**Hand-over note: enclosed automatic transfer switch**

I visited an electrical contractor who fits standby generators to clinics, cold stores and pumping stations. He needs a wall-mounted, enclosed automatic transfer switch that moves a building from the mains to the generator and back. We would sell 3,000 a year. It is a mid-priced product: cost matters, but a failed transfer costs him the customer.

**Electrical**
- 230/400 V, 50 Hz; three phases and neutral all switched. The site fuses are 160 A, and that current may flow all day.
- Short-time current 4 kA. IEC 60947-6-1, impulse 6 kV on the main circuit.
- Copper cables up to 70 mm². Both supplies rise from below; the load leaves above.
- Transfer within 200 ms once the other supply is good, with 180 to 270 V between phase and neutral.
- One volt-free signal for each position, 230 V, 2 A.

**Safety and use**
- The two supplies must never be joined, whatever fails.
- There is an off position. Every position holds without power.
- It must still be able to go to off just after both supplies are lost.
- Off can be padlocked; site padlocks have shackles up to 8 mm.
- Staff read it, set it and work it by hand with the door shut, also with no power. Automatic working must stop while they work it by hand.

**Place**
- Dry plant rooms up to 40 °C. IP3X with the door shut, finger-safe (IP2X) with it open.
- Wall space 450 wide and 700 high; nothing may stand more than 260 mm from the wall.
- One fitter lifts it onto M8 wall anchors: 20 kg at most.

---

**What the site asks of the mechanism**

Four poles carry 160 A on each of two supplies. The mechanism has three stable positions, and nothing may depend on power to stay where it is. I design the hand drive for 4.2 N m against a stop, because someone will lean on the key.

**1. Two latched switches on one spindle**
Two interlocked contactors would be simple, but they drop out when their coils lose power. I use two four-pole load-break switches worked by one spindle, with positions I, 0 and II 90° apart.

**2. Side by side, not stacked**
Over its terminal shrouds a switch is 240 high. Two stacked take 480, so even a 700 cabinet leaves only 110 at each end to bend 70 mm² cable. Side by side, a 600 cabinet leaves 180. One behind the other would hide the rear terminals. The switches and their drive stand in a row in a cabinet 400 x 600 x 200.

**3. The controls come through the door**
A controller on the door would need mains sensing leads across the hinge, and the hand drive would still need a hole. So the switch's own face, a nose 324 x 45, stands 12 proud through a slot of 327 x 47 clear. A hat-shaped plate lifts the switch to the door. It shifts 1.5 each way on its studs to centre the nose. A rubber edging on the slot bears on the shoulders behind.

**4. Bridges that slide onto a blade**
Each pole has two breaks. Twin copper bridges, 8 x 3 each, travel 12 mm, the last 6.5 of it on the 4 mm fixed contacts, one on each face, so parallel currents pull them together in a fault. Open, each break is 5.5, or 11 in series. Bridging links and contact tails are 14 x 4: 160 / 56 = 2.9 A/mm², or 3.3 where notches key the tail in the body's wall. The contact's nose is narrower, about 31 mm², so 5.2 A/mm² over a few millimetres; that is the hot spot. Steel plates split the arc, and its gas leaves at the back through a duct for each pole.

**5. Springs make the stroke**
A four-valleyed star wheel squeezes two springs from 49 to 69 N. Its valleys hold the positions. Each cam pin, 17 off the axis, crosses its link's window for the first 45° without moving the contacts. Past dead centre the springs throw the link 12 mm. While one switch closes, the other's pin runs along an arc that holds it open.

**6. Coils, not a gearmotor**
With 100 ms of rest at 0, a motor has 50 ms for each 90°: 300 rpm against 1.2 N m, or 38 W. It would also need a brake for 0 and a clutch for the hand key. Two opposed coils share one plunger instead, and a rack on it turns a pinion of 8 mm pitch radius. An estimated 250 N gives 2.0 N m, 1.7 times the resistance. The 3 ohm coil could draw 382 / 3 = 127 A at the peak of 270 V, so thyristors fire later in the half-wave as the voltage rises.

**7. Stopping at 0**
A pulse strong enough to pass dead centre would carry on through 0. The cam that leaves I or II tilts an anchor, whose pallet catches a stop face 4° past 0. At rest a spring centres the anchor and frees both ways. Polyurethane takes the blows at all three positions.

**8. Power for the last step**
Each coil is fired from the supply it switches to. Each also has an 820 µF store at 410 V: ½ x 820 µF x 410² = 69 J for a step to off with that supply dead. Leaving I takes coil II, whose supply may have been dead for weeks. An insulated charger must therefore keep both stores full from either supply. It lies between the two, so it must stand the 6 kV impulse, and room for it on the power board is yet to be found.

**9. Hand drive and padlock**
Lifting a clear cover opens a switch that disables the coils. A stowed 5 mm hexagon key then turns the spindle through claws with 24° of play each way, so the springs can run ahead of the hand. A tab with an 8.5 hole pulls out only at 0, where its tooth enters a groove in a drum on the spindle.

**10. A light cabinet**
The box has about 0.88 m² of wall. In 2 mm sheet it would weigh 0.88 x 0.0008 x 7,850 = 5.5 kg more than in 1.2 mm and pass 20 kg. I take 1.2 mm DC01, stiffened by a folded gutter lip. The lip squeezes the 6 mm door gasket by 30%.

**Making it at 3,000 a year**
- Body, back, door and gland plates: laser cut, brushed on both faces by a machine while still flat, folded where needed and powder coated. The brushes break every edge by 0.3; by hand, that would depend on the worker's care. Press tools of this size would not pay. Inside bends are 1.2.
- Base, pole bodies, lids, carriers, drive cover and shrouds: injection moulded in flame-retardant grades, with walls near 2 and draft of 0.5 to 3°. The steepest is where tool steel shuts on steel.
- Contacts and bridges (48,000 each) and arc plates (96,000): stamped. One contact shape serves all sixteen places.
- Cams: sintered, disc, hub and pin in one; the same part serves both switches.
- Pinion and rack: 42CrMo4, toothed and nitrided. The drive's links and anchor plates: laser cut from hardened strip.
- Drum and pointer: die-cast zinc.

**Bought parts**
Screws, studs, bushes, snap switches, storage capacitors, display, connectors, key, and eight 6.3 x 32 control fuses.

**Order of assembly**
1. Weld body, back, studs and hinge leaves; coat; set the rivet nuts.
2. Thread both solenoids on the plunger with its rack. Ring each spring on its pusher.
3. Build the drive on the base between two frame plates: cams, links, anchor, pinion, plunger, star wheel.
4. Load and close the pole bodies, fit the fuses, and set the bodies on the links.
5. Fit power board, tab, drum, drive cover, pointer, clear cover, controller and position contacts.
6. Mount earth bar, plate and switch, then trays, bridging links and shrouds.
7. Hang the door, connect its earth strap and fit the lock tongues. Centre the nose and tighten the plate, then fit the gland plates.
8. Test earth continuity, insulation, pole resistance and transfer.

**Check against the brief**

| Target | Verdict |
|---|---|
| Mid price at 3,000 a year | Not costed: parts, tools and labour have to be priced before release |
| 160 A at 40 °C | To be tested, at the contact's nose |
| 4 kA; IEC 60947-6-1; 6 kV | To be tested |
| 70 mm² cable, supplies below, load above | Met for stranded conductors, about 11 across: the terminal opens 11.5, and the entry is 12.9 at its narrowest |
| Transfer in 200 ms | To be tested; estimate 140 ms |
| 180 to 270 V | To be tested |
| Three position signals | Met: changeover contacts, 5 A at 250 V |
| Supplies never joined | Met for control faults, since the pin's arc holds the open switch, and for a welded contact, which stops the spindle at dead centre; missed if a cam pin, link or carrier breaks while its switch is shut. A second interlock, worked at all four poles by the bridges themselves, since a welded one can break out of its carrier, must bar the other switch while any bridge is shut; its room, insulation and strength have to be worked out |
| Positions hold without power | Met by star wheel and springs: they resist with at least 0.73 N m, while plunger and rack, about 0.22 kg, turn the pinion with 2.2 N x 8 mm = 0.02 N m |
| Off after both supplies fail | Missed from I or II when the other supply has long been dead, since that supply's coil makes the step and its store is then empty; to be tested once the charger of section 8 is in, with the smallest store. A step's 17 A²s in 3 ohms take 51 J, and the plunger's work, 250 N x 12.6 mm, 3 J more. The bleed resistor leaves that much of 69 J for 82 s / 2 x ln(69 / 54) = 10 s, but of the 55 J in a store 20% small for under 1 s, so the step cannot wait, and whether 820 µF is enough has to be worked out with the charger |
| 8 mm padlock at off | To be tested with site padlocks: the hole is 8.5, but pulled out its middle stands only 5.5 off the drive's face |
| Read, set and work with the door shut, also without power; automatic stopped | Met with power. Without it the pointer reads and the key works, but settings cannot be changed: missed there. A battery in the controller must feed display and keys; how large a one fits clear of the live fuse contacts behind the logic board is still open |
| IP3X shut, IP2X open | To be tested |
| 450 x 700 x 260 | Met with door and clear cover shut: 400 x 612 x 229 over screw heads, wall lugs and the clear cover's grip. Lifted, that cover rests 250 from the wall |
| 20 kg, M8 anchors | Met on estimate: 15.7 to 17.6 kg, to be weighed. The lugs have M8 keyholes |

**Trade-offs I accept**
- The control fuses lie under the controller on unswitched supplies, so changing one means isolating both.
- The stores hold 410 V. Isolate both supplies and give the stores time to discharge before the drive cover comes off, then prove them dead before touching the board. Each store must get a bleed resistor: 100 kΩ brings even a store 20% over its 820 µF to 60 V in 984 µF x 100 kΩ x ln(410 / 60) = 189 s, for 1.7 W of heat. Where the resistors go on the power board has to be worked out together with the charger, which must also make up this loss.
- Mould draft leaves wedges of up to 2.8 beside the pole bodies.
- The contacts have no separate arcing tips.

The model below does not yet contain the changes I call for above. It must not be released without the second interlock, the stores' charger and bleed resistors, and the controller's battery.

design.py (build123d, millimetres) builds the pieces and their assembly, and ends with product, the parts list, where each made piece names the folder of its shop programs. Its other words: bodies: what moves as one, the first standing still; joins: how the copies of a body hold; joints: a tree, each at 0 in the pose drawn; stops: copies that meet at the end of a range; couples: gears, screws, belts and cables; followers: pushed along until they touch; springs: their two ends; order: each copy with the way it comes from, and how far; show: about six seconds of the product at work; stands: false if it is held, hung or bolted down; mounted: what a wall, door or bench holds; window: a spring in windows of both bodies; pushed: stays until it is moved on; yearly: how many are made in a year; spec: the ratings, loads, sizes and flows of such a product; drives: what moves each axis; tools: tool points with their payload; harnesses: wires and cables with their ends, holds and runs, cut to length. Part 1 of 6:

FILE: design.py
"""Enclosed automatic transfer switch: four poles, 400 V, 160 A frame, positions I - 0 - II."""

import math

from build123d import *


# Most pieces are drawn as seen from the front: X to the right, Y up, Z toward the operator.

BOTH = (1, -1)
COARSE = {2.5: 0.45, 4: 0.7, 5: 0.8}  # pitches of ISO 261
CLEAR = {3: 3.4, 4: 4.5, 6: 6.6}  # holes of ISO 273
WASHER_M3, WASHER_M5, WASHER_M6 = (3.2, 9, 0.8), (5.3, 10, 1), (6.4, 12, 1.6)  # ISO 7093, ISO 7089: bore, outside, thickness
EDGE_BREAK = 0.3  # on turned pieces and brushed blanks

# ---- Cabinet
WIDTH, HEIGHT, DEPTH = 400, 600, 200
SHEET, SHEET_R = 1.2, 1.2  # thickness, inside bend radius
FOLD = SHEET + SHEET_R
SEAM_GAP = 0.2
BODY_FRONT = 20  # behind the door's face
GUTTER, LIP_FRONT, LIP_EDGE = 18, 5.4, 11  # lip: in from the wall, behind the door's face, its free edge
REAR_FLANGE, BACK_INSET = 14, 3
BACK_INSIDE = DEPTH - 2 * SHEET
DOOR_W, DOOR_H, DOOR_D = 396, 596, 18
DOOR_TOP_L, DOOR_SIDE_L = DOOR_W - SHEET, DOOR_H - 2 * (SHEET + SEAM_GAP)  # its flanges
OPENING_W, OPENING_H = 327, 47  # clear, inside the edging
EDGING_LAP, EDGING_WALL, EDGING_PROUD = 0.5, 0.8, 0.6
SLOT_W, SLOT_H = OPENING_W + 2 * EDGING_WALL, OPENING_H + 2 * EDGING_WALL
EDGING_BACK, EDGING_FUNNEL = 3.2, 15  # the funnel leads the nose in, in degrees
DOOR_GASKET_W, DOOR_GASKET_T = 9, 6  # squeezed 30% by the lip
PLUG_X, PLUG_Y, PLUG_HOLE = 169, 9, 6
GLAND_W, GLAND_D, GLAND_R = 377, 172, 8
GLAND_Y = (BODY_FRONT + DEPTH) / 2
GLAND_OPENING, GLAND_OPENING_R = (340, 134), 6
GLAND_SCREWS = [(x, s * 79) for x in (-150, -50, 50, 150) for s in (-1, 1)] + [(-181, 0), (181, 0)]
GLAND_GAP, GLAND_GASKET_T = 1.5, 2  # the rivet nuts' heads limit the squeeze
RIVET_NUT_HOLE, RIVET_NUT_HEAD = 6, 9
M4_HEAD = 3.1
MID = HEIGHT / 2 + GLAND_GAP + SHEET + M4_HEAD  # the cabinet's middle above the lowest screw head
HINGE_T, HINGE_PIN, HINGE_BORE, HINGE_NECK = 1.5, 4, 4.2, 6
KNUCKLE_R = HINGE_BORE / 2 + HINGE_T
HINGE_X, HINGE_Y, HINGE_UP = DOOR_W / 2 - SHEET - KNUCKLE_R, 11, 175
KNUCKLE_MID, KNUCKLE_END, KNUCKLE_PLAY = 59, 8, 0.7  # the play at each end takes the powder and the error of both welded pitches
HINGE_HALF = KNUCKLE_MID / 2 + KNUCKLE_PLAY + KNUCKLE_END
CURL, LEAF_FOOT_X, LEAF_FOOT_END = 290, WIDTH / 2 - GUTTER - HINGE_X + HINGE_T / 2, 7.5
DOOR_LEAF_W, DOOR_LEAF_NOTCH, DOOR_LEAF_R = 8.5, 4.4, 0.8
DOOR_SWING = 120
LOCK_X, LOCK_UP = -148, 199
LOCK_D, LOCK_PROUD, INSERT_D = 29, 6, 15.6
LOCK_HOLE, LOCK_FLATS = 22.5, 20.2  # standard cut-out of a quarter-turn lock
LOCK_CROWN_D, LOCK_RIM_H = 19.6, 1.5
KEY_WELL, KEY_PIN_D, KEY_SLOT = (10, 9), 4.6, (2.8, 6)  # double-bit insert, DIN 43668: across and deep
LOCK_THREAD, LOCK_THREAD_L, LOCK_BARREL_D, LOCK_STEP = 22, 10, 19.7, -3
LOCK_JOURNAL, LOCK_WAIST, LOCK_WAIST_Z, LOCK_WEB = 14, 8, (-7, -18.5), 3
LOCK_SQUARE, LOCK_RING_Z, LOCK_RING_SEAT, LOCK_RELIEF = 7, -5, 11.7, (11.6, 0.6)
TONGUE_L, TONGUE_W, TONGUE_T, TONGUE_RAMP, TONGUE_RAMP_L = 42, 15, 3, (7, 2.3), 12
TONGUE_FRONT = BODY_FRONT + SHEET
INSERT_SHOULDER, INSERT_END, INSERT_TAPPED, INSERT_DRILLED = LOCK_STEP + 0.05, 0.1 - TONGUE_FRONT - TONGUE_T, 10.3, 11.6
LUGS = [(sx * 170, sz * 270) for sz in BOTH for sx in (-1, 1)]
LUG_T, LUG_W, LUG_R, LUG_OFFSET, LUG_HOLE = 3, 30, 4, 12.5, 9
KEYHOLE_L, KEYHOLE_EYE = 36, 16
LUG_ENDS, LUG_KNEE, LUG_KEYHOLE = (12, -76), -16, -48  # from its bolt
PLATE_Y, PLATE_W, PLATE_H, PLATE_T, PLATE_FOOT = 76, 340, 320, 1.5, 32  # raised mounting plate
PLATE_DROP = 10  # its middle lies this far below the nose
PLATE_STUDS = [(sx * 140, sz * (PLATE_H / 2 + 18)) for sz in BOTH for sx in (-1, 1)]
PLATE_HOLE, CLINCH_HOLE = 12, 8.7  # the plate shifts 1.5 every way on its studs
PLATE_RISE, PLATE_FOLD = BACK_INSIDE - PLATE_Y, 2 * PLATE_T
PLATE_END_W, PLATE_END_H = PLATE_H - 2 * (PLATE_T + SEAM_GAP), PLATE_RISE - 2 * PLATE_FOLD  # its end walls
PLATE_WINDOW, PLATE_WINDOW_R = (250, 64), 12
EARTH_BAR_AT, EARTH_BAR, EARTH_BAR_T, EARTH_BAR_SPACER = (50, -235), (200, 25), 4, (10.5, 20, 3)
EARTH_BAR_FIXINGS, EARTH_WAYS = [(s * 87.5, 0) for s in BOTH], [((k - 1.5) * 35, 0) for k in range(4)]  # both supplies, the load and a spare
EARTH_STUDS = [(EARTH_BAR_AT[0] + x, EARTH_BAR_AT[1]) for x, _ in EARTH_BAR_FIXINGS]
STRAP_DOOR, STRAP_BODY = (160, -270), (45, -80)  # x and height on the door, y and height on the right wall
STRAP_TIE, STRAP_D, STRAP_TAIL, STRAP_LOOP = 50, 4.8, 41, 175  # from a stud to its tie; the wire; free lengths

# ---- Switch. A level is a height above the mounting plate.
WALL, RIB, CORNER_R, FLOOR_R, ROOT_R = 2, 1.6, 1, 0.5, 0.5  # of the mouldings
SEAT_R, BED_R = 0.25, 0.1  # where another piece's edge sits in the corner; round a foil's bed
DRAFT, SKIN_DRAFT, CORE_DRAFT, SHUT_DRAFT = 0.5, 1, 2, 3  # on ribs, on faces that show, inside die castings, where steel shuts on steel
LEFT, SPLIT, SPINDLE_X, NOSE_RIGHT = -166, 50, 117.5, 162
SHOULDER_END = 7  # the shoulders pass the nose by this, for the edging
RIGHT = NOSE_RIGHT + SHOULDER_END
HALF = 62  # half the height of base and bodies
NOSE_HALF, NOSE_R = 22.5, 3
NOSE_WALL, NOSE_LEAN = 1.6, 0.16  # lean: what its draft adds down to the lids
FLOOR_UNDER, FLOOR, DECK, BODY_TOP, LID_TOP, SHOULDER = 5.5, 8, 18, 60, 62, 71  # levels
DRIVE_FACE, FASCIA = 84, 88  # levels
BAY_END, EAR_OUT = 143, 8  # the mains bay reaches down to here, under the drive
EARS = [*[(x, s * (HALF + EAR_OUT)) for s in BOTH for x in (-138, 22)], (130, HALF + EAR_OUT), (150, -BAY_END - EAR_OUT)]  # six M6
EAR_W, EAR_L, EAR_T, EAR_R = 18, 16, 4, 0.8
RAIL_RECESS, RAIL_SLOT, RAIL_REACH = 35.3, 1.3, 1.5  # foot for the IEC 60715 rail 35 x 7.5
RAIL_HOOKS, RAIL_CATCHES = (-112, -4, 100), (-112, -4, 100)
RAIL_MOUTH_W, RAIL_MOUTH_L = 37, 1.5

# ---- Poles
PITCH = 26
BODY_W = (SPLIT - LEFT) / 2
POWER_X = (LEFT + SPLIT) / 2
BODY_X = (POWER_X - BODY_W / 2, POWER_X + BODY_W / 2)  # switch I, switch II
POLES = [(k - 1.5) * PITCH for k in range(4)]
PARTITIONS = (-PITCH, 0, PITCH)
CHAMBER_W, CHAMBER_END, POCKET_START, POCKET_END = 24.4, 41.7, 43.3, 60.2  # at the rim
INNER_WALL_Y = (CHAMBER_END + POCKET_START) / 2
BOSS_Y, BOSS_D, BOSS_CORE = 38.5, 7, 3.6
BOSS_PILOT, BOSS_PILOT_DEEP, SCREW_CLEAR = 2.5, 12, 3.2  # for tapping screws 2.9
BODY_BOSSES = [(x, s * BOSS_Y) for x in PARTITIONS for s in BOTH]
KEY_ACCESS = 6  # holes in the lids
CABLE_ENTRY_W = 16.9
BAR_W, BAR_T = 14, 4  # fixed contacts and bridging links
BLADE_LEVEL = 33.5
CONTACT_LEVEL = BLADE_LEVEL + BAR_T / 2
NOSE_FROM, NOSE_TO, BLADE_START, BLADE_END = 3.5, 11.5, 12, 59.5
BLADE_WAIST, NOSE_BEVEL, NOSE_BEVEL_END = 12, (1.2, 0.8), 23
BLADE_KNEES = (27, 34.5), (33.5, 38)  # where its left and its right edge slant from nose to tail
BLADE_SCREW, BLADE_BOSS_D = (6.5, 31.5), 5.8
SEAT_FROM, SEAT_Y = NOSE_FROM + 0.5, 21.5  # ribs that hold the contact's nose
FENCE_TO, FENCE_OVER = -3, 8  # ribs that keep the bridges endwise
LID_LIP_X, LID_LIP_T, LID_LIP_L, LID_LIP_H = CHAMBER_W / 2 - 1.1, 1.2, 24, 2.5
LID_FINGER = (-3, 9.3)  # over the arc plates and the contact's nose
BRIDGE_W, BRIDGE_L, BRIDGE_T, BRIDGE_X = 8, 40, 3, -6
BRIDGE_LIFT, BRIDGE_RAMP, BRIDGE_R, PIP_D, PIP_H = 0.6, (3, 0.75), 1.5, 4.2, 1.2  # the lift follows wear up; ramp and bevel catch a bridge that is 0.95 off
BRIDGE_REST = BAR_T / 2 - BRIDGE_LIFT
TRAVEL, PEG_PLAY = 12, 0.3
OVERRUN = 1.7  # room for carrier and link past open and past shut, while the buffer gives
CARRIER_L, CARRIER_W, CARRIER_H, WINDOW_TOP, CARRIER_GUIDE_L = 89, 14, 30.6, 12.5, 105.4
CARRIER_PLAY, LID_GUIDE_L, LID_GUIDE_LAP = 0.15, 12, 2.5
FIN_GAP, FIN_PITCH, CARRIER_WEB = 3, 4.8, 2.6
PEG_X, PEG_L, PEG_W, PEG_LEVEL, PEG_LEAD, PEG_WALL = PITCH, 14, 10, FLOOR + 0.6, 1, 3.5
PEGS = [(s * PEG_X, 0) for s in BOTH]
CARRIER_BUFFER, CARRIER_BUFFER_H = (2 * PEG_X - PEG_L - TRAVEL, 14), 9.5  # polyurethane, 95 Shore A: the hardest blow, 1.2 J, presses it 1.5, with 1.7 kN
BUFFER_POST, BUFFER_POST_WALL, BUFFER_POST_TOP = (14, 8), 2.5, DECK - 1  # the stub of the pole body's sprue stands over the post
CONTACT_SPRING = {"wire": 0.8, "outer": 6.5, "active_coils": 4, "free_length": 11, "fitted_length": 8.1}  # 20 N shut; eight greased bridges ask 66 N on their ramps and 26 N on the flat
ARC_PLATES, ARC_FROM, ARC_TO, ARC_T, ARC_H = (-1.3, 1.2), 11, 26, 1, 27
COMB_X, COMB_W, COMB_H, COMB_END = 0.5, 7.4, 3, 1.5  # holds the arc plates
GAS_SLOT, GAS_SLOT_X, GAS_SLOT_Y = (9, 1.6), -4, (ARC_TO + 3.5, ARC_TO + 7)
CAGE_W, CAGE_H, CAGE_L, CAGE_T, CAGE_Y = 16.7, 19.5, 15.5, 2.5, 51.75  # inside; takes 10 to 70 mm2
CAGE_R, CAGE_LAP, POCKET_FLOOR = 1.25, 7, 1.5
CAGE_TOP = CAGE_H + 3 * CAGE_T + 0.05
CAGE_RIB_X, CAGE_RIB_Y, CAGE_RIB_UNDER, CAGE_RIB_R = CAGE_W / 2 + CAGE_T + 0.55, 4, 4, 1.5  # at the rim; from the cage's middle; below the rim
TERMINAL_SCREW_L, SCREW_COLLAR = 16, (9, 1.5)  # on a bridging link; the collar under the lid, across and high
TERMINAL_SCREW_TOP = BLADE_LEVEL + 2 * BAR_T + TERMINAL_SCREW_L
BRIDGING_FOOT, BRIDGING_FIRST, BRIDGING_STEP, BRIDGING_OUT = 45, 77, 10, 24
SHROUD_FROM, SHROUD_START, SHROUD_TO, SHROUD_DEEP = 45, HALF + 2.4, 120, 42  # the side walls' edges lean up to 0.2 from the pole bodies
SHROUD_POLES = [body - POWER_X + x for body in BODY_X for x in POLES]
SHROUD_COMB, SHROUD_COMB_W = BLADE_LEVEL + 3 - LID_TOP, 15  # the width is between the slits' middles
BARRIER_L, BARRIER_FOOT, SPACER_T, SPACER_H = 12, BLADE_LEVEL - 2, 1.4, 8
SHROUD_VENT, SHROUD_VENT_Y, SHROUD_VENT_PITCH = (12, 2), HALF + 7, 5
SCREW_EAR = (20, 9)  # on shrouds and controller
INNER_BOSS_X, OUTER_BOSS_X = BODY_W / 2 - PITCH, BODY_W / 2 + PITCH  # from the middle of the power section
BARRIERS = [(a + b) / 2 for a, b in zip(SHROUD_POLES, SHROUD_POLES[1:])]
BREAK_OUT_T, BREAK_OUT_SLIT = 1.1, 2.8  # the slit narrows from the rim to 1.1
TRAY_RIM, TRAY_BARRIER, TRAY_FLOOR = LID_TOP - SHROUD_DEEP - 0.3, BARRIER_FOOT - 0.3, 11.5  # levels; the floor passes over the base's ears and screws
TRAY_START, TRAY_CHEEK_W, TRAY_TONGUE = HALF + 0.15, 11, (11.4, 5)
TRAY_SCREWS, TRAY_EAR_W, TRAY_EAR_T = [(s * OUTER_BOSS_X, SHROUD_TO + 8) for s in BOTH], 15, 2.5
FUSE_D, FUSE_L, FUSE_Y = 6.35, 31.8, -36.2  # cartridge 6.3 x 32, IEC 60127; it stands on its supply contact
FUSE_FOOT = BLADE_LEVEL + BAR_T
FUSE_WELL_D, FUSE_WELL_BORE, FUSE_WELL_TOP = 9.6, 7.1, 63.5
FUSE_LEAF_T, FUSE_LEAF_W, FUSE_LEAF_R, FUSE_LEAF_Y = 0.5, 8, 1.5, (-4, -15, -33, -37)  # tail, foot and top of its slope, tip
FUSE_LEAF_RISE = FUSE_FOOT + FUSE_L - LID_TOP
FUSE_LEAF_SLOPE = math.atan2(FUSE_LEAF_RISE, FUSE_LEAF_Y[1] - FUSE_LEAF_Y[2])
FUSE_FENCE, FUSE_FENCE_Y, FUSE_FENCE_H = (1.2, 13), -15, 3
FUSE_SCREW_Y, FUSE_BOSS_D, FUSE_PILOT_DEEP = -10.5, 6.2, 10
FUSE_HOOD, FUSE_HOOD_Y, FUSE_HOOD_TOP, FUSE_HOOD_WALL = (13.6, 14.6), -35.9, 73.2, 1.4

# ---- Base
BODY_SCREWS = [(body + x, y) for body in BODY_X for x, y in BODY_BOSSES if x]
BODY_PEGS = [(body + x, y) for body in BODY_X for x, y in BODY_BOSSES if not x]
PEG_POST_D, BODY_PEG_H = 4.4, 3
SCREW_WELL_D, SCREW_WELL_WALL, SCREW_SEAT = 8.8, 1.8, DECK - 2.5
DUCT_Y, DUCT_OUTLET = 25, (14, DECK - TRAY_FLOOR)  # each pole's arc gas has a duct of its own
DRIVE_WALL_X, LINK_RAIL_Y = SPLIT - 1.5, 9
BASE_RIBS = (-125, -71, -45, 9, 60, 136)
GUSSET_L, GUSSET_H = 14, TRAY_FLOOR - 0.5
HOOK_W, HOOK_LEVEL, CATCH_BEAM, CATCH_WINDOW = 16, FLOOR_UNDER - RAIL_SLOT, 68, 7

# ---- Drive, about the spindle
FRAME_T, FRAME_GAP, FRAME_LEFT, FRAME_RIGHT, FRAME_HALF = 2, 34, -64, 47, 59.5
FRAME_IN = FLOOR + FRAME_T
FRAME_FRONT = FRAME_IN + FRAME_GAP
PILLARS = [(x, s * 54) for x in (-15.5, 41.5) for s in (-1, 1)]
PILLAR_D, PILLAR_SEAT, PILLAR_SPIGOT, PILLAR_SPIGOT_L, PILLAR_TAPPED = 8, 6, 5.95, 1.8, 9
PILLAR_END = FRAME_GAP / 2 + PILLAR_SPIGOT_L
HEXAGON, HEXAGON_BORE, REAR_JOURNAL, FRONT_JOURNAL, SPINDLE_FLATS, SPINDLE_TOP = 8.5, 8.65, 6, 8, 6, 76
HEXAGON_BORE_R, JOURNAL_PLAY, STACK_PLAY = 0.5, 0.05, 0.2
BUSH_WALL, REAR_BUSH, FRONT_BUSH = 1, (REAR_JOURNAL, 4, 12), (FRONT_JOURNAL, 5.5, 15)  # bore, length, flange
STACK_FROM, STACK_TO = FRAME_IN + BUSH_WALL + STACK_PLAY, FRAME_FRONT - BUSH_WALL - STACK_PLAY  # the hexagon, between the flanges
LINK_LEVEL, LINK_T, LINK_W, LINK_HALF, LINK_PLAY = 15.4, 2, 23, 28, 0.15
LINK_HEAD, LINK_SHOULDER, LINK_NECK, LINK_BAR, LINK_WINDOW_W = (-19.5, 10.6), 17, -32, 7, 15
LINK_BED = LINK_LEVEL - LINK_T - 0.25
HUB_D, CAM_D, CAM_T, CAM_HUB, CAM_PIN = 13, 42, 3, 2.2, 5
CAM_RECESS, CAM_PIN_END = 12.6, 0.45
CAM_NOTCH = [(13.2, 66), (16.1, 64.5), (CAM_D / 2, 81)]  # radius and angle: root and crest of the undercut stop face, top of the ramp
ANCHOR_X, ANCHOR_HUB_D, ANCHOR_BORE, ANCHOR_T, ANCHOR_CORE_T = 36, 23, 17, 3, 5
ANCHOR_LEVEL, ANCHOR_H, ANCHOR_SWING = FRAME_IN + 0.05, 2 * ANCHOR_T + ANCHOR_CORE_T, 7.5
CUSHION_D, CUSHION_BORE = ANCHOR_BORE + 0.08, PILLAR_D + 0.3
ANCHOR_ARM = [(25, 3), (24, 28, 8), (23.6, 48, 2), (17.9, 54.5, 1), (17.5, 62), (27.2, 57, 2), (31.5, 46, 8), (34.5, 30, 8), (42, 12)]  # radius and angle from the spindle; the sharp corner is the pallet, 1.4 clear of the crest
ANCHOR_TAIL, ANCHOR_PIN, ANCHOR_PIN_SEAT, ANCHOR_PIN_L, ANCHOR_PINS = (16, 29.5), 3, 2.98, 10, [(0, -14.5), (-3, 13.5)]
ANCHOR_SPRING = {"wire": 0.35, "outer": 3.8, "active_coils": 10, "free_length": 13.5, "fitted_length": 10}  # 1.3 N either way
ANCHOR_SPRING_Y, ANCHOR_WINDOW_W, ANCHOR_PLAY = -23, 6.4, 0.5
ANCHOR_SPACER_D, ANCHOR_SPACER_BORE, ANCHOR_SPACER_L = 20, 8.5, FRAME_GAP - ANCHOR_H - ANCHOR_PLAY
DOWEL, DOWEL_SEAT, DOWEL_L, STOP_PIN_L = 4, 3.98, 14, 20
GUIDE_D, GUIDE_COLLAR, GUIDE_L, GUIDE_HOLE, GUIDE_HEAD = 4, 7, 9.5, 4.1, (5.8, 0.8)
LINK_GUIDES = [(4, s * (LINK_HALF + GUIDE_D / 2 + LINK_PLAY)) for s in BOTH]
EARTH_STRIP_T, EARTH_STRIP_W, EARTH_STRIP_KNEE, EARTH_SPACER = 0.8, 12, 5.3, (4.3, 8, 3)  # the spacer's bore, outside and length
EARTH_PILLAR, EARTH_STRIP_TOP = (SPINDLE_X + PILLARS[-1][0], PILLARS[-1][1]), FLOOR - EARTH_SPACER[2]
EARTH_EAR = (EARTH_PILLAR[0], HALF + EAR_OUT)
CLINCH_NUTS = [*EARS, EARTH_EAR, *[(POWER_X + x, s * y) for s in BOTH for x, y in TRAY_SCREWS]]
MODULE, TEETH, BACKLASH, PRESSURE = 0.8, 20, 0.08, 20
PINION_R = MODULE * TEETH / 2
STEP = PINION_R * math.pi / 2  # the plunger's travel for 90 degrees
PINION_LEVEL, PINION_FACE = LINK_LEVEL + CAM_HUB + CAM_T, 10.8
STAR_LEVEL, STAR_T, STAR_POINT_R, STAR_HUB_R = 35.4, 5, 0.8, 0.5
STAR_VALLEY, STAR_POINT, STAR_FLANK_R, STAR_VALLEY_R = 8.05, 10.3, 10.3, 3.2  # before they are rounded
ROLLER_D, ROLLER_BORE, ROLLER_W, ROLLER_Y, PUSHER_LIFT = 8, 4.05, 5.3, 13, 5.7
PUSHER_LEVEL = STAR_LEVEL + STAR_T / 2
PUSHER_BAR, PUSHER_HEAD, PUSHER_ROD, PUSHER_L = 12, 9, 8, 40.3
FORK_W, FORK_END, FORK_ROOT = 5.6, -4, 4.6  # from the roller's axis
SNAP_SPRING = {"wire": 1.4, "outer": 12, "active_coils": 9, "free_length": 40.5, "fitted_length": 27}  # 49 N, 69 N at dead centre; the pair gives 0.73 to 1.0 N m
SPRING_SEAT_Y, SPRING_SEAT_W, TENON = ROLLER_Y + PUSHER_HEAD + SNAP_SPRING["fitted_length"], 20, 10
PUSHER_RING, PUSHER_GROOVE, PUSHER_GROOVE_W = (5, 11, 0.7), SPRING_SEAT_Y + FRAME_T + 0.2 - ROLLER_Y, 0.8  # DIN 6799: groove, outside, thickness
COIL_X, COIL_LEVEL = -38, FRAME_IN + FRAME_GAP / 2
YOKE_Y, YOKE_L, YOKE_T, YOKE_BACK, YOKE_TIP = 20, 39, 3, -22.5, 16.5
YOKE_TENON_X, MORTISE_PLAY, MORTISE_END_PLAY = 8, 0.15, 0.8  # each of the yoke's tenons locates across its thickness only; the end play takes the bend's error
SLEEVE_D, SLEEVE_BORE, SLEEVE_TIGHT, SLEEVE_COLLAR = 20, 18, 0.04, (21.5, 0.8)
BOBBIN_D, BOBBIN_TUBE, BOBBIN_CHEEK, BOBBIN_L, BOBBIN_R, CHEEK_TAPER = 31.2, 22.4, 0.9, 30.4, 0.4, 0.25
COIL_D, COIL_L, COIL_TURNS, COIL_WIRE = BOBBIN_D, BOBBIN_L - 2 * BOBBIN_CHEEK, 400, 0.5
JACKET_T, JACKET_BORE, JACKET_NECK_D, JACKET_NECK_TOP = 1.2, 20.6, 7.6, FRAME_FRONT + FRAME_T + 0.3
CHEEK_R = JACKET_T / 2  # the cheeks' rims leave no notch in the jacket
GATE_MARK = (BOBBIN_D / 2 - CHEEK_R, BOBBIN_D / 2 + 0.2, -0.2, 1.8)  # on the rim of the bobbin's cheek; the jacket's melt flows round it
PLUNGER_D, PLUNGER_L, PLUNGER_FLAT, PLUNGER_TAPPED, PLUNGER_CHAMFER = 17.8, 93, 7, 10, 0.8
RACK_STEM_W, RACK_SEAT_W, RACK_SPIGOT_SEAT, RACK_SPIGOT_D, RACK_SPIGOT_L = 9, 9.1, 8, 8.04, 14
RACK_T, RACK_GAPS, RACK_L, RACK_BACK, STOP_PIN_X = 10, 13, 34, -17.5, -18
RACK_FOOT, RACK_TIPS, RACK_ROOT_R = COIL_X + PLUNGER_FLAT, MODULE - PINION_R, 3.5
BUFFER_D, BUFFER_L, BUFFER_GIVE = 18, 22, 2.8  # polyurethane, 95 Shore A: the hardest blow, 1.7 J, takes 1.8 of the give, with 2 kN
STOP_POSTS = [(-11.3, s * (RACK_L / 2 + STEP + BUFFER_D / 2)) for s in BOTH]
POSTS = [*STOP_POSTS, (ANCHOR_X, 0)]
STANDOFF_D, STANDOFF_L = 4.2, 8
BOARD_T, POWER_BOARD_LEVEL = 1.6, FRAME_FRONT + STANDOFF_L
POWER_BOARD_TOP = POWER_BOARD_LEVEL + BOARD_T
COVER_SCREWS = [(-52, 38.5), (8, 41), (41.5, -29)]
BOARD_SCREWS = [(41, 30), (-25, 12.5), (-58, -20)]
COIL_LEAD_Y, COIL_LEAD_HOLE = 29, 8.2
COIL_LEAD_HOLES = [(COIL_X, s * COIL_LEAD_Y) for s in BOTH]
BAY_LEFT, BAY_POST, BAY_POST_D, BAY_BOARD = -66.5, (-7.5, -101.5), 8, (-62, 3 - BAY_END)  # each supply has one side of the post; the board's left and lower edge
BAY_SIDE_POSTS = [(BAY_POST[0] + s * 49, BAY_POST[1] + s * 10.3) for s in BOTH]
CAPACITORS, CAPACITOR_D, CAPACITOR_L, CAPACITOR_PITCH = [(BAY_POST[0] + s * 36, BAY_POST[1] - s * 18.5) for s in BOTH], 35, 45, 10
CAPACITOR_CUP_D, CAPACITOR_SLEEVE_T, CAPACITOR_SLEEVE_L = 41, 4, 15  # the cup squeezes the foam by a quarter
CONNECTOR_PITCH, HEADER_H, HEADER_DEEP, HEADER_Y, PLUG_LATCH_Y = 5.08, 8.4, 12, FRAME_HALF - 0.5, -2.5
RELAY_PITCH = 7.62  # no plug that may carry mains fits a header of the bus or the inputs
HEADERS = {"Generator": (-41.6, 3, RELAY_PITCH), "Output": (-13.6, 4, RELAY_PITCH), "Bus": (13.2, 3, CONNECTOR_PITCH), "Input": (34.4, 4, CONNECTOR_PITCH)}  # place, ways, pitch
PLUG_NOSE, PLUG_BODY, PLUG_H, PLUG_NOTCH = 8, 10.2, 15, (-54.6, 46)
DRUM_GROOVE_R, DRUM_CAM_FOOT, DRUM_CAM_CREST, DRUM_CAM_W, DRUM_WALL = 12.4, 11, 3, 3.6, 1.5
DRUM_D, DRUM_LEVEL, DRUM_H, DRUM_NOTCH, SENSOR_R, SENSOR_PRESS = 36, 62.8, 10.6, 6.2, 14, 1.5  # the sensors trip at 0.8 and bottom at 2.1

# ---- Face of the drive, about the spindle
DRIVE_LEFT, DRIVE_NOSE_RIGHT, DRIVE_RIGHT = SPLIT - SPINDLE_X, NOSE_RIGHT - SPINDLE_X, RIGHT - SPINDLE_X
POINTER_D, POINTER_TIP, POINTER_RING, POINTER_H = 15.5, 9.6, 7, 1.5
POINTER_RIM, POINTER_CROWN, POINTER_BAR, POINTER_BAR_Y = 0.5, (5, 1), (8, 2.6), 4.2
POINTER_STEM, POINTER_FOOT, POINTER_WEB, POINTER_LIFT, SPINDLE_TAPPED = 13.5, 70, 1.9, 0.5, 7.5
KEY_PLAY, CLAW_HUB_D, CLAW_TOP, POINTER_SHOULDER = 24, 16.5, DRUM_LEVEL + DRUM_H + 0.1, (3.2, 2)  # degrees each way between the claws of pointer and drum
CLAW_HALF = (90 - KEY_PLAY) / 2
CENTRING_X, CENTRING_PIN, CENTRING_PIN_L, CENTRING_VEE = 5.3, 2.5, 5, (3, 2.1)  # the vee's half width and depth
CENTRING_TIP = CLAW_TOP + CENTRING_VEE[1] - CENTRING_PIN / 2 * (math.hypot(*CENTRING_VEE) / CENTRING_VEE[0] - 1)
CENTRING_SPRING = {"wire": 0.3, "outer": 2.4, "active_coils": 8, "free_length": 8, "fitted_length": 6}  # 2.2 N
CENTRING_FLOOR = CENTRING_TIP - CENTRING_PIN_L - CENTRING_SPRING["fitted_length"]
DIAL = (-21.2, 14.8, -11.2, 12.2)
DIAL_ARC_R, DIAL_ARC_W, DIAL_ARC_FROM = 12, 0.6, (3.5, 3.6)
DIAL_TICK, DIAL_TICKS, DIAL_ZERO, DIAL_ZERO_Y = (0.9, 3.2), (12, -11.7, -13.1), 2.2, 10.6
FOIL_T, DIAL_T, ENGRAVED = 0.25, 0.5, 0.3
WELL_X, WELL_W, WELL_MOUTH, WELL_FLOOR = -56, 10, (-11.2, 9.3), (-4.5, 8)
JACK_Y = 0.5
TAB_LEFT, TAB_RIGHT, TAB_HALF, TAB_FACE = -48.2, -37.5, 11.8, 84.5
TAB_X = (TAB_LEFT + TAB_RIGHT) / 2
TAB_PULL, TAB_ARM_LEVEL, TAB_ARM_T, SHACKLE_HOLE = 12, 57.1, 4, 8.5
TAB_ARM_W, TAB_TOOTH, TAB_WEB, SHACKLE_Z = 16, 5, 2.5, -7
TAB_LEG, TAB_PILOT_W, TAB_PILOT_END, TAB_PILOT_PLAY = (2, 13), 8, FRAME_FRONT - TAB_PULL, 0.3  # pulled right out, the pilot still fills its slot in the frame
TAB_LEG_AT = (TAB_LEFT + TAB_LEG[0] / 2, 0)
TAB_SPRING = {"wire": 0.4, "outer": 6, "active_coils": 7, "free_length": 23, "fitted_length": 17}  # 1.3 N, 3.8 N pulled out
TAB_SPRING_X, TAB_CUP_D, TAB_CUP_WALL, TAB_PIP = -33.3, 6.5, 1.2, (4.6, 1.2, 2.5)
SCOOP_END, SCOOP_DEEP = -22, 9
KEY_AF, KEY_Y, KEY_X, KEY_BEND, KEY_ENDS, KEY_LEVEL = 5, -15, 34.3, 9, (-44, 12), 80.75  # ISO 2936
GROOVE_W, GROOVE_LEVEL, GROOVE_WALL = 5.6, 77.8, 1.4
CLIP_X, CLIP_Y, CLIP_TIP = 19.4, KEY_Y + GROOVE_W / 2, DRIVE_FACE - 1.2
LATCH_X, LATCH_Y, LATCH_W, KEEPER_TIP = -12, -19.6, 6, DRIVE_FACE - 0.7
BARB, BARB_CREST = 0.4, DRIVE_FACE - 1.25  # lets go at about 10 N
SEAL_POST, SEAL_POST_SIZE, SEAL_HOLE, SEAL_HOLE_IN = (38.5, -18), (4.4, 2), 1.5, 2.5
GRIP_HALF, GRIP_PROUD, GRIP_RUN = 33, 2.5, 7
FLAP_Y, FLAP_LEVEL, FLAP_R, FLAP_T, FLAP_SWING = 17.5, 84.7, 3.3, 1.5, 140
FLAP_FROM, FLAP_TO, FLAP_LUG_Y = -63.3, 38.8, 12
FLAP_PIN, FLAP_PIN_L, FLAP_PIN_SEAT, FLAP_BORE, FLAP_PLAY = 2, (10, 16), 1.98, 2.2, 0.2
FLAP_KNUCKLES, FLAP_WEB, FLAP_WEB_R, LUG_WALL = [(-62, -59.6), (29.5, 37.5)], 1.2, 2.7, 1.3  # a knuckle is two webs; the right pair has the spring between them
TORSION_WIRE, TORSION_R, TORSION_PITCH, TORSION_TURNS, TORSION_PRELOAD = 0.4, 1.4, 0.45, 12, 200  # 7.9 N mm shut, 2.4 open; the cover's weight asks 1.8 at most
TORSION_LEGS, TORSION_RISE = (4.5, 6), (15, 2)  # lengths and slopes: on the trough's edge, under the clear cover
TORSION_WRAP = 360 * TORSION_TURNS + 180 + TORSION_RISE[0] - TORSION_RISE[1]
NIB_X, NIB_Y, COVER_SWITCH_TOP = 24.5, 11.5, 79.3
HOOD_WELL_D, HOOD_WELL_BORE, COVER_SWITCH_GRIP, TROUGH_BACK = 10, 6.8, 5, 79.8
HOOD_LEFT, HOOD_LEAN, HOOD_R = DRIVE_LEFT - 0.75, 0.93, 1.7  # lean: what the nose's draft adds down to the rim
HOOD_EDGE = DRIVE_LEFT + 2.4  # the upper wall ends here at the rim, and leans up to 0.1 from switch II
HOOD_WALL, TAB_STOP = 1.8, TAB_ARM_LEVEL + TAB_ARM_T + TAB_PULL
TAB_SPRING_LEVEL = TAB_STOP - TAB_SPRING["fitted_length"]
TAB_BACK = TAB_SPRING_LEVEL - TAB_CUP_WALL - ROOT_R - 0.2

# ---- Controller, about its middle
CONTROLLER_X, CONTROLLER_END = (SPLIT - NOSE_RIGHT) / 2, (SPLIT + NOSE_RIGHT) / 2
CONTROLLER_HALF = 31
FUSES_X = [body + x - CONTROLLER_X for body in BODY_X for x in POLES]
CONTROLLER_EARS = [(POWER_X + k * OUTER_BOSS_X - CONTROLLER_X, s * BOSS_Y) for s in BOTH for k in BOTH]
LEAD_WAY_Y, LEAD_WAY_W = 18, 20  # to the power board: sensing leads below, logic cable above
FOIL = (-104, 104, -20.5, 19)
DISPLAY_AT, DISPLAY_WINDOW = (-39, 4.2), (83.5, 14)
DISPLAY_GLASS, DISPLAY_PLAY = (90, 20), 0.4
LOGIC_BOARD_TOP = 80.5
LOGIC_SCREW_X, LOGIC_RIB_X = (-98, 40, 95), (-68, DISPLAY_AT[0], 0)
LOGIC_SCREW_Y, LOGIC_BOSS_D, LOGIC_PILOT, LOGIC_HOLE = 15.5, 4.8, 1.8, 2.4  # for tapping screws 2.2
LOGIC_RIB, LOGIC_RIB_Y = (1.3, 3.8), NOSE_HALF - 3.4
LOGIC_SCREWS = [(x, s * LOGIC_SCREW_Y) for x in LOGIC_SCREW_X for s in BOTH] + [(DISPLAY_AT[0], -LOGIC_SCREW_Y)]
LAMP_D = 2.8
LAMPS_LIT = [(-96.5, 7.2), (-86.3, 7.2), (-53, -13.6), (18, -12.4)]
LAMPS_DARK = [(-91.4, 2.3), (-95.1, -1.4), (-87.7, -1.4), (-26.4, -13.6), (18, 5.6), (18, -0.4), (18, -6.4), (36.3, -11.7)]
KEYPAD_AT, KEY_PROUD, KEY_DRAFT = (70.5, -0.6), 1.5, 2
KEY_MAT, MAT_T, MAT_RIM, MAT_SQUEEZE, KEY_TRAVEL = (-25.5, 18, -17.6, 17.6), 1, 1.1, 0.15, 0.5
MAT_FEET = [(x, s * y) for x, y in ((-15.3, 3.1), (-10.2, 7.1), (-4.6, 10.9), (7.5, 6.9), (-7.6, 5.1)) for s in BOTH]
KEY_MODE = [(-22.5, 5.2, 0.8), (-14, 5.2, 1.5), (-4.6, 13, 0.8), (-5.3, 14.7, 0.8), (-21, 14.7, 1.2), (-22.5, 9.5, 4)]
KEY_UP = [(-8.6, 5.8, 0.8), (9.4, 7.8, 0.8), (2.6, 15.3, 0.8)]
KEY_LEFT = [(-15.2, 0, 0.8), (-8.3, -7.2, 0.8), (-8.3, 7.2, 0.8)]
KEY_ENTER = [(-6.8, -4.5, 0.8), (6.8, -6.2, 0.8), (6.8, 6.2, 0.8), (-6.8, 4.5, 0.8)]
KEY_RIGHT = [(8.2, -8.6, 0.8), (15.2, 0, 0.8), (8.2, 8.6, 0.8)]
KEY_TEST_X, KEY_TEST = -20.1, (6.4, 7.7)
KEY_CONTACTS = {"MODE": (-15.5, 10.2), "ESCAPE": (-15.5, -10.2), "UP": (1.8, 10.2), "DOWN": (1.8, -10.2), "LEFT": (-11.2, 0), "ENTER": (0, 0), "RIGHT": (11.2, 0), "TEST": (KEY_TEST_X, 0)}

# ---- Auxiliary contact block, about the cam of its rod
AUX_Y, AUX_HALF, AUX_FROM, AUX_TO = 92, 28, -29.5, 38
AUX_LEVEL, AUX_H, AUX_LID_T, AUX_BUMPER = 18, 14.2, 1.5, (8, 2.2)
AUX_TERMINAL_Y = 31
AUX_TERMINALS = [(k * 16, AUX_TERMINAL_Y) for k in (-1, 0, 1)]
AUX_SCREWS = [(-12, -24), (12, -24)]
AUX_BOSSES = [(SPINDLE_X + COIL_X + x, AUX_Y + y) for x, y in AUX_SCREWS]  # on the base
AUX_ROD_D, AUX_CAM_D, AUX_PRESS = 6, 9.8, 1.8  # the switches trip at 0.9 and bottom at 2.7; switch, guide and screws stray by 0.7 together
AUX_CAM_LAND, AUX_CAM_RAMP, AUX_ROD_END, AUX_ROD_CORE = 3, 3.2, 5.5, 1.8
AUX_CAM_Z, AUX_ROD_THREAD, AUX_SOCKET = AUX_Y - PLUNGER_L / 2, 8, (3, 9)
AUX_GUIDE_W, AUX_GUIDE_L, AUX_ROD_CELLS = AUX_ROD_D + 0.3, 9, 5
AUX_MOUTH_W, AUX_MOUTH_L = AUX_GUIDE_W + 1.4, 1.3
AUX_FOOT_Y, AUX_FOOT_X, AUX_FOOT_L = 12, AUX_HALF - 6, 10
AUX_LID_END, AUX_BOARD_FROM, AUX_POST_D, AUX_PEG_D, AUX_PEG_H = AUX_TERMINAL_Y - 4, -19.5, 3.6, 2.2, 4
AUX_SWITCH = {"length": 19.8, "height": 10.2, "thick": 6.4, "below": 2.9, "holes": 9.5, "hole": 2.35, "px": -2.5, "pd": 2, "free": 10.4, "travel": 2.7}
SENSOR = {"length": 12.8, "height": 6.5, "thick": 5.8, "below": 1.5, "holes": 6.5, "hole": 2, "px": -1.5, "pd": 1.6, "free": 7.2, "travel": 2.1}
SENSOR_LUG, COVER_SWITCH_AT = 3.5, (NIB_X + SENSOR["px"], NIB_Y)
COVER_SWITCH_SCREW, COVER_SWITCH_BOSS, COVER_SWITCH_BACK = (25.5, 5.3), 6.2, COVER_SWITCH_TOP - SENSOR["height"]
AUX_BOARD_TOP = COIL_LEVEL - AUX_SWITCH["thick"] / 2
AUX_REACH = AUX_CAM_D / 2 - AUX_PRESS + AUX_SWITCH["free"]
AUX_CONTACTS = [(1, STEP), (-1, 0), (1, -STEP)]  # side of the rod and place of the plunger, for I, 0 and II
AUX_PIN_X, AUX_PIN_PITCH = AUX_REACH + AUX_SWITCH["below"] + 2.5, 7.5

# ---- Where wires end, on the power board about the spindle
LEAD_LEVEL = 66  # at which leads cross the lids
SENSE_SOCKETS, SENSE_PITCH, SENSE_LANES, SENSE_GATHER = [(23.1, -57), (-38.1, -57)], 7.92, (5, -0.5), (22, 14)  # supply I, supply II; both lanes pass clear of the bare fuse contacts
TIE_X, TIE_LEVEL, TIE_MOUNT = (-30, 22), LID_TOP + 5.9, (12.5, 3.2)  # where the leads of supply I cross switch II
LOGIC_SOCKET, COVER_SOCKET, BOARD_TIE = (-44, 25), (9, 25), (-12, -28)
COIL_SOCKETS = [(BAY_POST[0] + s * 47, BAY_POST[1] + s * 32.2) for s in BOTH]
LOGIC_CABLE_AT = (30, 2)  # on the logic board


# ---------------------------------------------------------------- sketches and features

def rect(x0, x1, y0, y1, r=0):
    """A rectangle between its edges."""
    return rects(abs(x1 - x0), abs(y1 - y0), [((x0 + x1) / 2, (y0 + y1) / 2)], r)


def rects(w, h, centres=((0, 0),), r=0):
    with BuildSketch() as sketch:
        with Locations(*centres):
            RectangleRounded(w, h, r) if r else Rectangle(w, h)
    return sketch.sketch


def discs(d, centres=((0, 0),)):
    with BuildSketch() as sketch:
        with Locations(*centres):
            Circle(d / 2)
    return sketch.sketch


def slots(length, width, centres=((0, 0),), angle=0):
    with BuildSketch() as sketch:
        with Locations(*centres):
            SlotOverall(length, width, rotation=angle)
    return sketch.sketch


def outline(corners):
    """A polygon; a corner (x, y, r) is rounded."""
    points = [c[:2] for c in corners]
    if sum(a[0] * b[1] - a[1] * b[0] for a, b in zip(points, points[1:] + points[:1])) < 0:
        points.reverse()
    with BuildSketch() as sketch:
        Polygon(*points, align=None)
        for x, y, r in (c for c in corners if len(c) == 3):
            fillet(sketch.vertices().sort_by_distance((x, y, 0))[0], r)
    return sketch.sketch


def polar(radius, degrees, *rounding):
    """A corner for outline."""
    return (radius * math.cos(math.radians(degrees)), radius * math.sin(math.radians(degrees)), *rounding)


def sectors(half_angle, inner, outer):
    """Two ring sectors, about +X and -X."""
    with BuildSketch() as sketch:
        for middle in (0, 180):
            add(outline([polar(inner / 2, middle - half_angle), *[polar(2 * outer, middle + k * half_angle) for k in (-1, 0, 1)], polar(inner / 2, middle + half_angle)]))
        Circle(outer, mode=Mode.INTERSECT)
        Circle(inner, mode=Mode.SUBTRACT)
    return sketch.sketch


def turns(part):
    """Each edge with the sine of the angle by which the surface turns there; it is negative in a hollow."""
    normals = {}
    for face in part.faces():
        for edge in face.edges():
            normals.setdefault(edge, []).append(face.normal_at(edge @ 0.5))
    return [(edge, sides[0].cross(sides[-1]).dot(edge % 0.5)) for edge, sides in normals.items()]


def rounded(sketch, r):
    """The sketch with every corner rounded."""
    with BuildSketch() as smooth:
        for face in sketch.faces():
            prism = Solid.extrude(face, (0, 0, -1))
            corners = ShapeList(edge for edge, turn in turns(prism) if abs(turn) > 0.1)
            add(prism.fillet(r, corners.filter_by(Axis.Z)).faces().sort_by(Axis.Z)[-1])
    return smooth.sketch


def folded(path, t, r):
    """The section of a strip along its middle line, bent square at each corner with the inside radius r."""
    ways = [(Vector(*b) - Vector(*a)).normalized() for a, b in zip(path, path[1:])]
    sides = {1: [], -1: []}
    for k, (x, y) in enumerate(path):
        before, after = ways[max(k - 1, 0)], ways[min(k, len(ways) - 1)]
        turn = before.cross(after).Z
        mean = before + after if turn else before
        for side, edge in sides.items():
            corner = (x - side * mean.Y * t / 2, y + side * mean.X * t / 2)
            edge.append((*corner, r if turn * side > 0 else r + t) if turn else corner)
    return outline(sides[-1] + sides[1][::-1])


def hexagon(across_flats, r=0):
    with BuildSketch() as sketch:
        RegularPolygon(across_flats / 2, 6, major_radius=False)
        if r:
            fillet(sketch.vertices(), r)
    return sketch.sketch


def flatted(d, across_flats, centres=((0, 0),)):
    """A circle with two flats."""
    with BuildSketch() as sketch:
        with Locations(*centres):
            Circle(d / 2)
        add(rects(across_flats, d + 1, centres), mode=Mode.INTERSECT)
    return sketch.sketch

def pad(sketch, start, end, draft=0, plane=Plane.XY, mode=Mode.ADD, r=0):
    """Extrudes a sketch from one height over the plane to another; with draft it narrows on the way, and r rounds its end."""
    prism = extrude(sketch, amount=abs(end - start), dir=(0, 0, 1), taper=draft, mode=Mode.PRIVATE)
    if r:
        prism = Part([solid.fillet(r, solid.edges().group_by(Axis.Z, tol_digits=3)[-1]) for solid in prism.solids()])
    if end < start:
        prism = prism.mirror(Plane.XY)
    add(prism.moved(plane.offset(start).location), mode=mode)


def pocket(sketch, start, end, draft=0, plane=Plane.XY, r=0):
    pad(sketch, start, end, draft, plane, Mode.SUBTRACT, r)


def inside_corners(part, level=None):
    """The sharp hollow edges of a part, or those at one level: the roots of ribs, walls and bosses."""
    corners = ShapeList(edge for edge, turn in turns(part) if turn < -0.5)
    return corners.filter_by(lambda edge: level is None or all(abs((edge @ t).Z - level) < 0.001 for t in (0, 0.3, 1)))


def outside_corners(core, above):
    """The sharp edges of a core over a level: they would leave sharp corners in the moulding."""
    return [edge for edge, turn in turns(core) if turn > 0.5 and edge.center().Z > above]


def turned(profile, mode=Mode.ADD):
    """Revolves corners (radius, z) about Z."""
    revolve(Plane.XZ * outline(profile), axis=Axis.Z, mode=mode)


def tap_drill(d, depth):
    """Diameter and depth of the drilling under a blind thread."""
    return d - COARSE[d], depth + 3 * COARSE[d]


def tapped(d, depth, plane):
    """A blind metric thread under the plane's origin."""
    core, drilled = tap_drill(d, depth)
    section = outline([(0, 0), (d / 2 + 0.1, 0), (d / 2, -0.1), (d / 2, -depth), (core / 2, -depth), (core / 2, -drilled), (0, -drilled - 0.18 * core)])
    add(revolve(Plane.XZ * section, axis=Axis.Z, mode=Mode.PRIVATE).moved(plane.location), mode=Mode.SUBTRACT)


# ---------------------------------------------------------------- cabinet

def body_rim(half_length, reach):
    """Gutter lip and rear flange of the wall at Y = reach, mitred at both ends"""
    front, wall, lip = DEPTH - BODY_FRONT, reach - SHEET / 2, reach - GUTTER - SHEET / 2
    outer, inner = half_length - FOLD - SEAM_GAP / 2, half_length - GUTTER - SHEET - SEAM_GAP / 2
    knee = GUTTER - SHEET_R
    mitre = [(outer, reach + 1), (outer, reach - FOLD), (inner + FOLD, reach - knee), (inner, reach - knee), (inner, reach - 2 * GUTTER)]
    face, edge = front - SHEET / 2, DEPTH - LIP_FRONT - SHEET / 2
    with BuildPart() as rim:
        pad(folded([(wall, front - 2 * FOLD), (wall, face), (lip, face), (lip, edge), (reach - LIP_EDGE, edge)], SHEET, SHEET_R), -outer, outer, plane=Plane.YZ)
        pad(folded([(wall, 2 * FOLD), (wall, SHEET / 2), (reach - REAR_FLANGE, SHEET / 2)], SHEET, SHEET_R), -outer, outer, plane=Plane.YZ)
        pad(outline(mitre + [(-x, y) for x, y in mitre[::-1]]), -1, DEPTH, mode=Mode.INTERSECT)
    return rim.part


def make_body_half():
    """One side with half the roof and half the floor."""
    x, y = (WIDTH - SHEET) / 2, (HEIGHT - SHEET) / 2
    roof_rim = body_rim(WIDTH / 2, HEIGHT / 2)
    with BuildPart() as half:
        pad(folded([(0, y), (x, y), (x, -y), (0, -y)], SHEET, SHEET_R), FOLD, DEPTH - BODY_FRONT - FOLD)
        add(body_rim(HEIGHT / 2, WIDTH / 2), rotation=(0, 0, -90))
        add(roof_rim)
        add(roof_rim, rotation=(0, 0, 180))
        split(bisect_by=Plane.YZ)
        pocket(rects(*GLAND_OPENING, [(0, DEPTH - GLAND_Y)], GLAND_OPENING_R), -HEIGHT, HEIGHT, plane=Plane.XZ)
        pocket(discs(RIVET_NUT_HOLE, [(u, DEPTH - GLAND_Y + v) for u, v in GLAND_SCREWS if u > 0]), -HEIGHT, HEIGHT, plane=Plane.XZ)
    return half.part


def make_back_panel():
    with BuildPart() as back:
        pad(rects(WIDTH - 2 * BACK_INSET, HEIGHT - 2 * BACK_INSET, r=2), 0, SHEET)
        pocket(discs(LUG_HOLE, LUGS), 0, SHEET)
    return back.part


def keyhole(y):
    with BuildSketch() as hole:
        add(slots(KEYHOLE_L, LUG_HOLE, [(0, y)], 90))
        add(discs(KEYHOLE_EYE, [(0, y)]))
    return hole.sketch


def make_wall_lug():
    """Turned inward it hangs the cabinet by its keyhole, turned outward it takes a wall screw"""
    near, far = LUG_T / 2, LUG_T / 2 + LUG_OFFSET
    with BuildPart() as lug:
        pad(folded([(LUG_ENDS[0], near), (LUG_KNEE, near), (LUG_KNEE, far), (LUG_ENDS[1], far)], LUG_T, LUG_T), -LUG_W / 2, LUG_W / 2, plane=Plane.YZ)
        ends = lug.edges().filter_by(Axis.Z).group_by(Axis.Y)
        fillet(ends[0] + ends[-1], LUG_R)
        pocket(discs(LUG_HOLE), 0, LUG_T)
        pocket(keyhole(LUG_KEYHOLE), LUG_OFFSET, LUG_OFFSET + LUG_T)
    return lug.part


def make_gland_plate():
    with BuildPart() as plate:
        pad(rects(GLAND_W, GLAND_D, r=GLAND_R), 0, SHEET)
        pocket(discs(CLEAR[4], GLAND_SCREWS), 0, SHEET)
    return plate.part


def make_gland_gasket():
    """Notched round the rivet nuts."""
    notch = RIVET_NUT_HEAD + 1
    with BuildPart() as gasket:
        pad(rects(GLAND_W - 2, GLAND_D - 2, r=GLAND_R - 1), 0, GLAND_GASKET_T)
        pocket(rects(*GLAND_OPENING, r=GLAND_OPENING_R), 0, GLAND_GASKET_T)
        pocket(slots(2 * notch, notch, [(x, y + math.copysign(notch / 2, y)) for x, y in GLAND_SCREWS if y], 90), 0, GLAND_GASKET_T)
        pocket(slots(2 * notch, notch, [(x + math.copysign(notch / 2, x), y) for x, y in GLAND_SCREWS if not y]), 0, GLAND_GASKET_T)
    return gasket.part


def make_mounting_plate():
    """A hat section that lifts the switch to the door. Its end walls stand between the legs, so that weight and cables cannot rack it"""
    leg, end = (PLATE_H - PLATE_T) / 2, (PLATE_W - PLATE_T) / 2
    deck_x, deck_y = PLATE_W / 2 - PLATE_FOLD, PLATE_H / 2 - PLATE_FOLD
    side = [(PLATE_H / 2 + PLATE_FOOT, PLATE_T / 2 - PLATE_RISE), (leg, PLATE_T / 2 - PLATE_RISE), (leg, -PLATE_T / 2)]
    with BuildSketch() as end_wall:
        add(rects(PLATE_END_W, PLATE_END_H, [(0, -PLATE_RISE / 2)]))
        add(rects(*PLATE_WINDOW, [(0, -PLATE_RISE / 2)], PLATE_WINDOW_R), mode=Mode.SUBTRACT)
    with BuildPart() as plate:
        pad(folded(side + [(-y, z) for y, z in side[::-1]], PLATE_T, PLATE_T), -PLATE_W / 2, PLATE_W / 2, plane=Plane.YZ)
        for s in BOTH:
            pocket(rect(s * deck_x, s * PLATE_W, -PLATE_H, PLATE_H), 0, -PLATE_FOLD)  # reliefs at the corners
            pad(end_wall.sketch, s * PLATE_W / 2, s * (PLATE_W / 2 - PLATE_T), plane=Plane.YZ)
        pad(folded([(-end, -2 * PLATE_FOLD), (-end, -PLATE_T / 2), (end, -PLATE_T / 2), (end, -2 * PLATE_FOLD)], PLATE_T, PLATE_T), -deck_y, deck_y, plane=Plane.XZ)
        pocket(rects(*PLATE_WINDOW, [(0, -PLATE_RISE / 2)], PLATE_WINDOW_R), -PLATE_H, PLATE_H, plane=Plane.XZ)
        pocket(discs(CLINCH_HOLE, [(x, y + PLATE_DROP) for x, y in CLINCH_NUTS]), 0, -PLATE_T)  # clinch nuts M6
        pocket(discs(PLATE_HOLE, PLATE_STUDS), -PLATE_RISE, PLATE_T - PLATE_RISE)  # to centre the nose in the slot
    return plate.part


def make_earth_bar():
    """Joins the protective conductors in copper, each on a stud of its own"""
    with BuildPart() as bar:
        pad(rects(*EARTH_BAR), 0, EARTH_BAR_T)
        pocket(discs(LUG_HOLE, EARTH_BAR_FIXINGS), 0, EARTH_BAR_T)
        pocket(discs(8, EARTH_WAYS), 0, EARTH_BAR_T)  # clinch studs M8
    return bar.part


def bend_end(run):
    """A bend about Z that a V notch ends: it grows longer by run on its way from +X to +Y."""
    with BuildPart() as end:
        pad(discs(2 * FOLD), 0, run)
        pocket(discs(2 * SHEET_R), 0, run)
        pad(rect(0, FOLD + 1, 0, FOLD + 1), 0, run, mode=Mode.INTERSECT)
        notch = outline([(SHEET_R / 2, 0), (2 * FOLD, 0), (0, -2 * FOLD), (0, -SHEET_R / 2)])
        add(Solid.extrude_linear_with_rotation(notch.face(), (0, 0, 0), (0, 0, run), 90), mode=Mode.SUBTRACT)
    return end.part
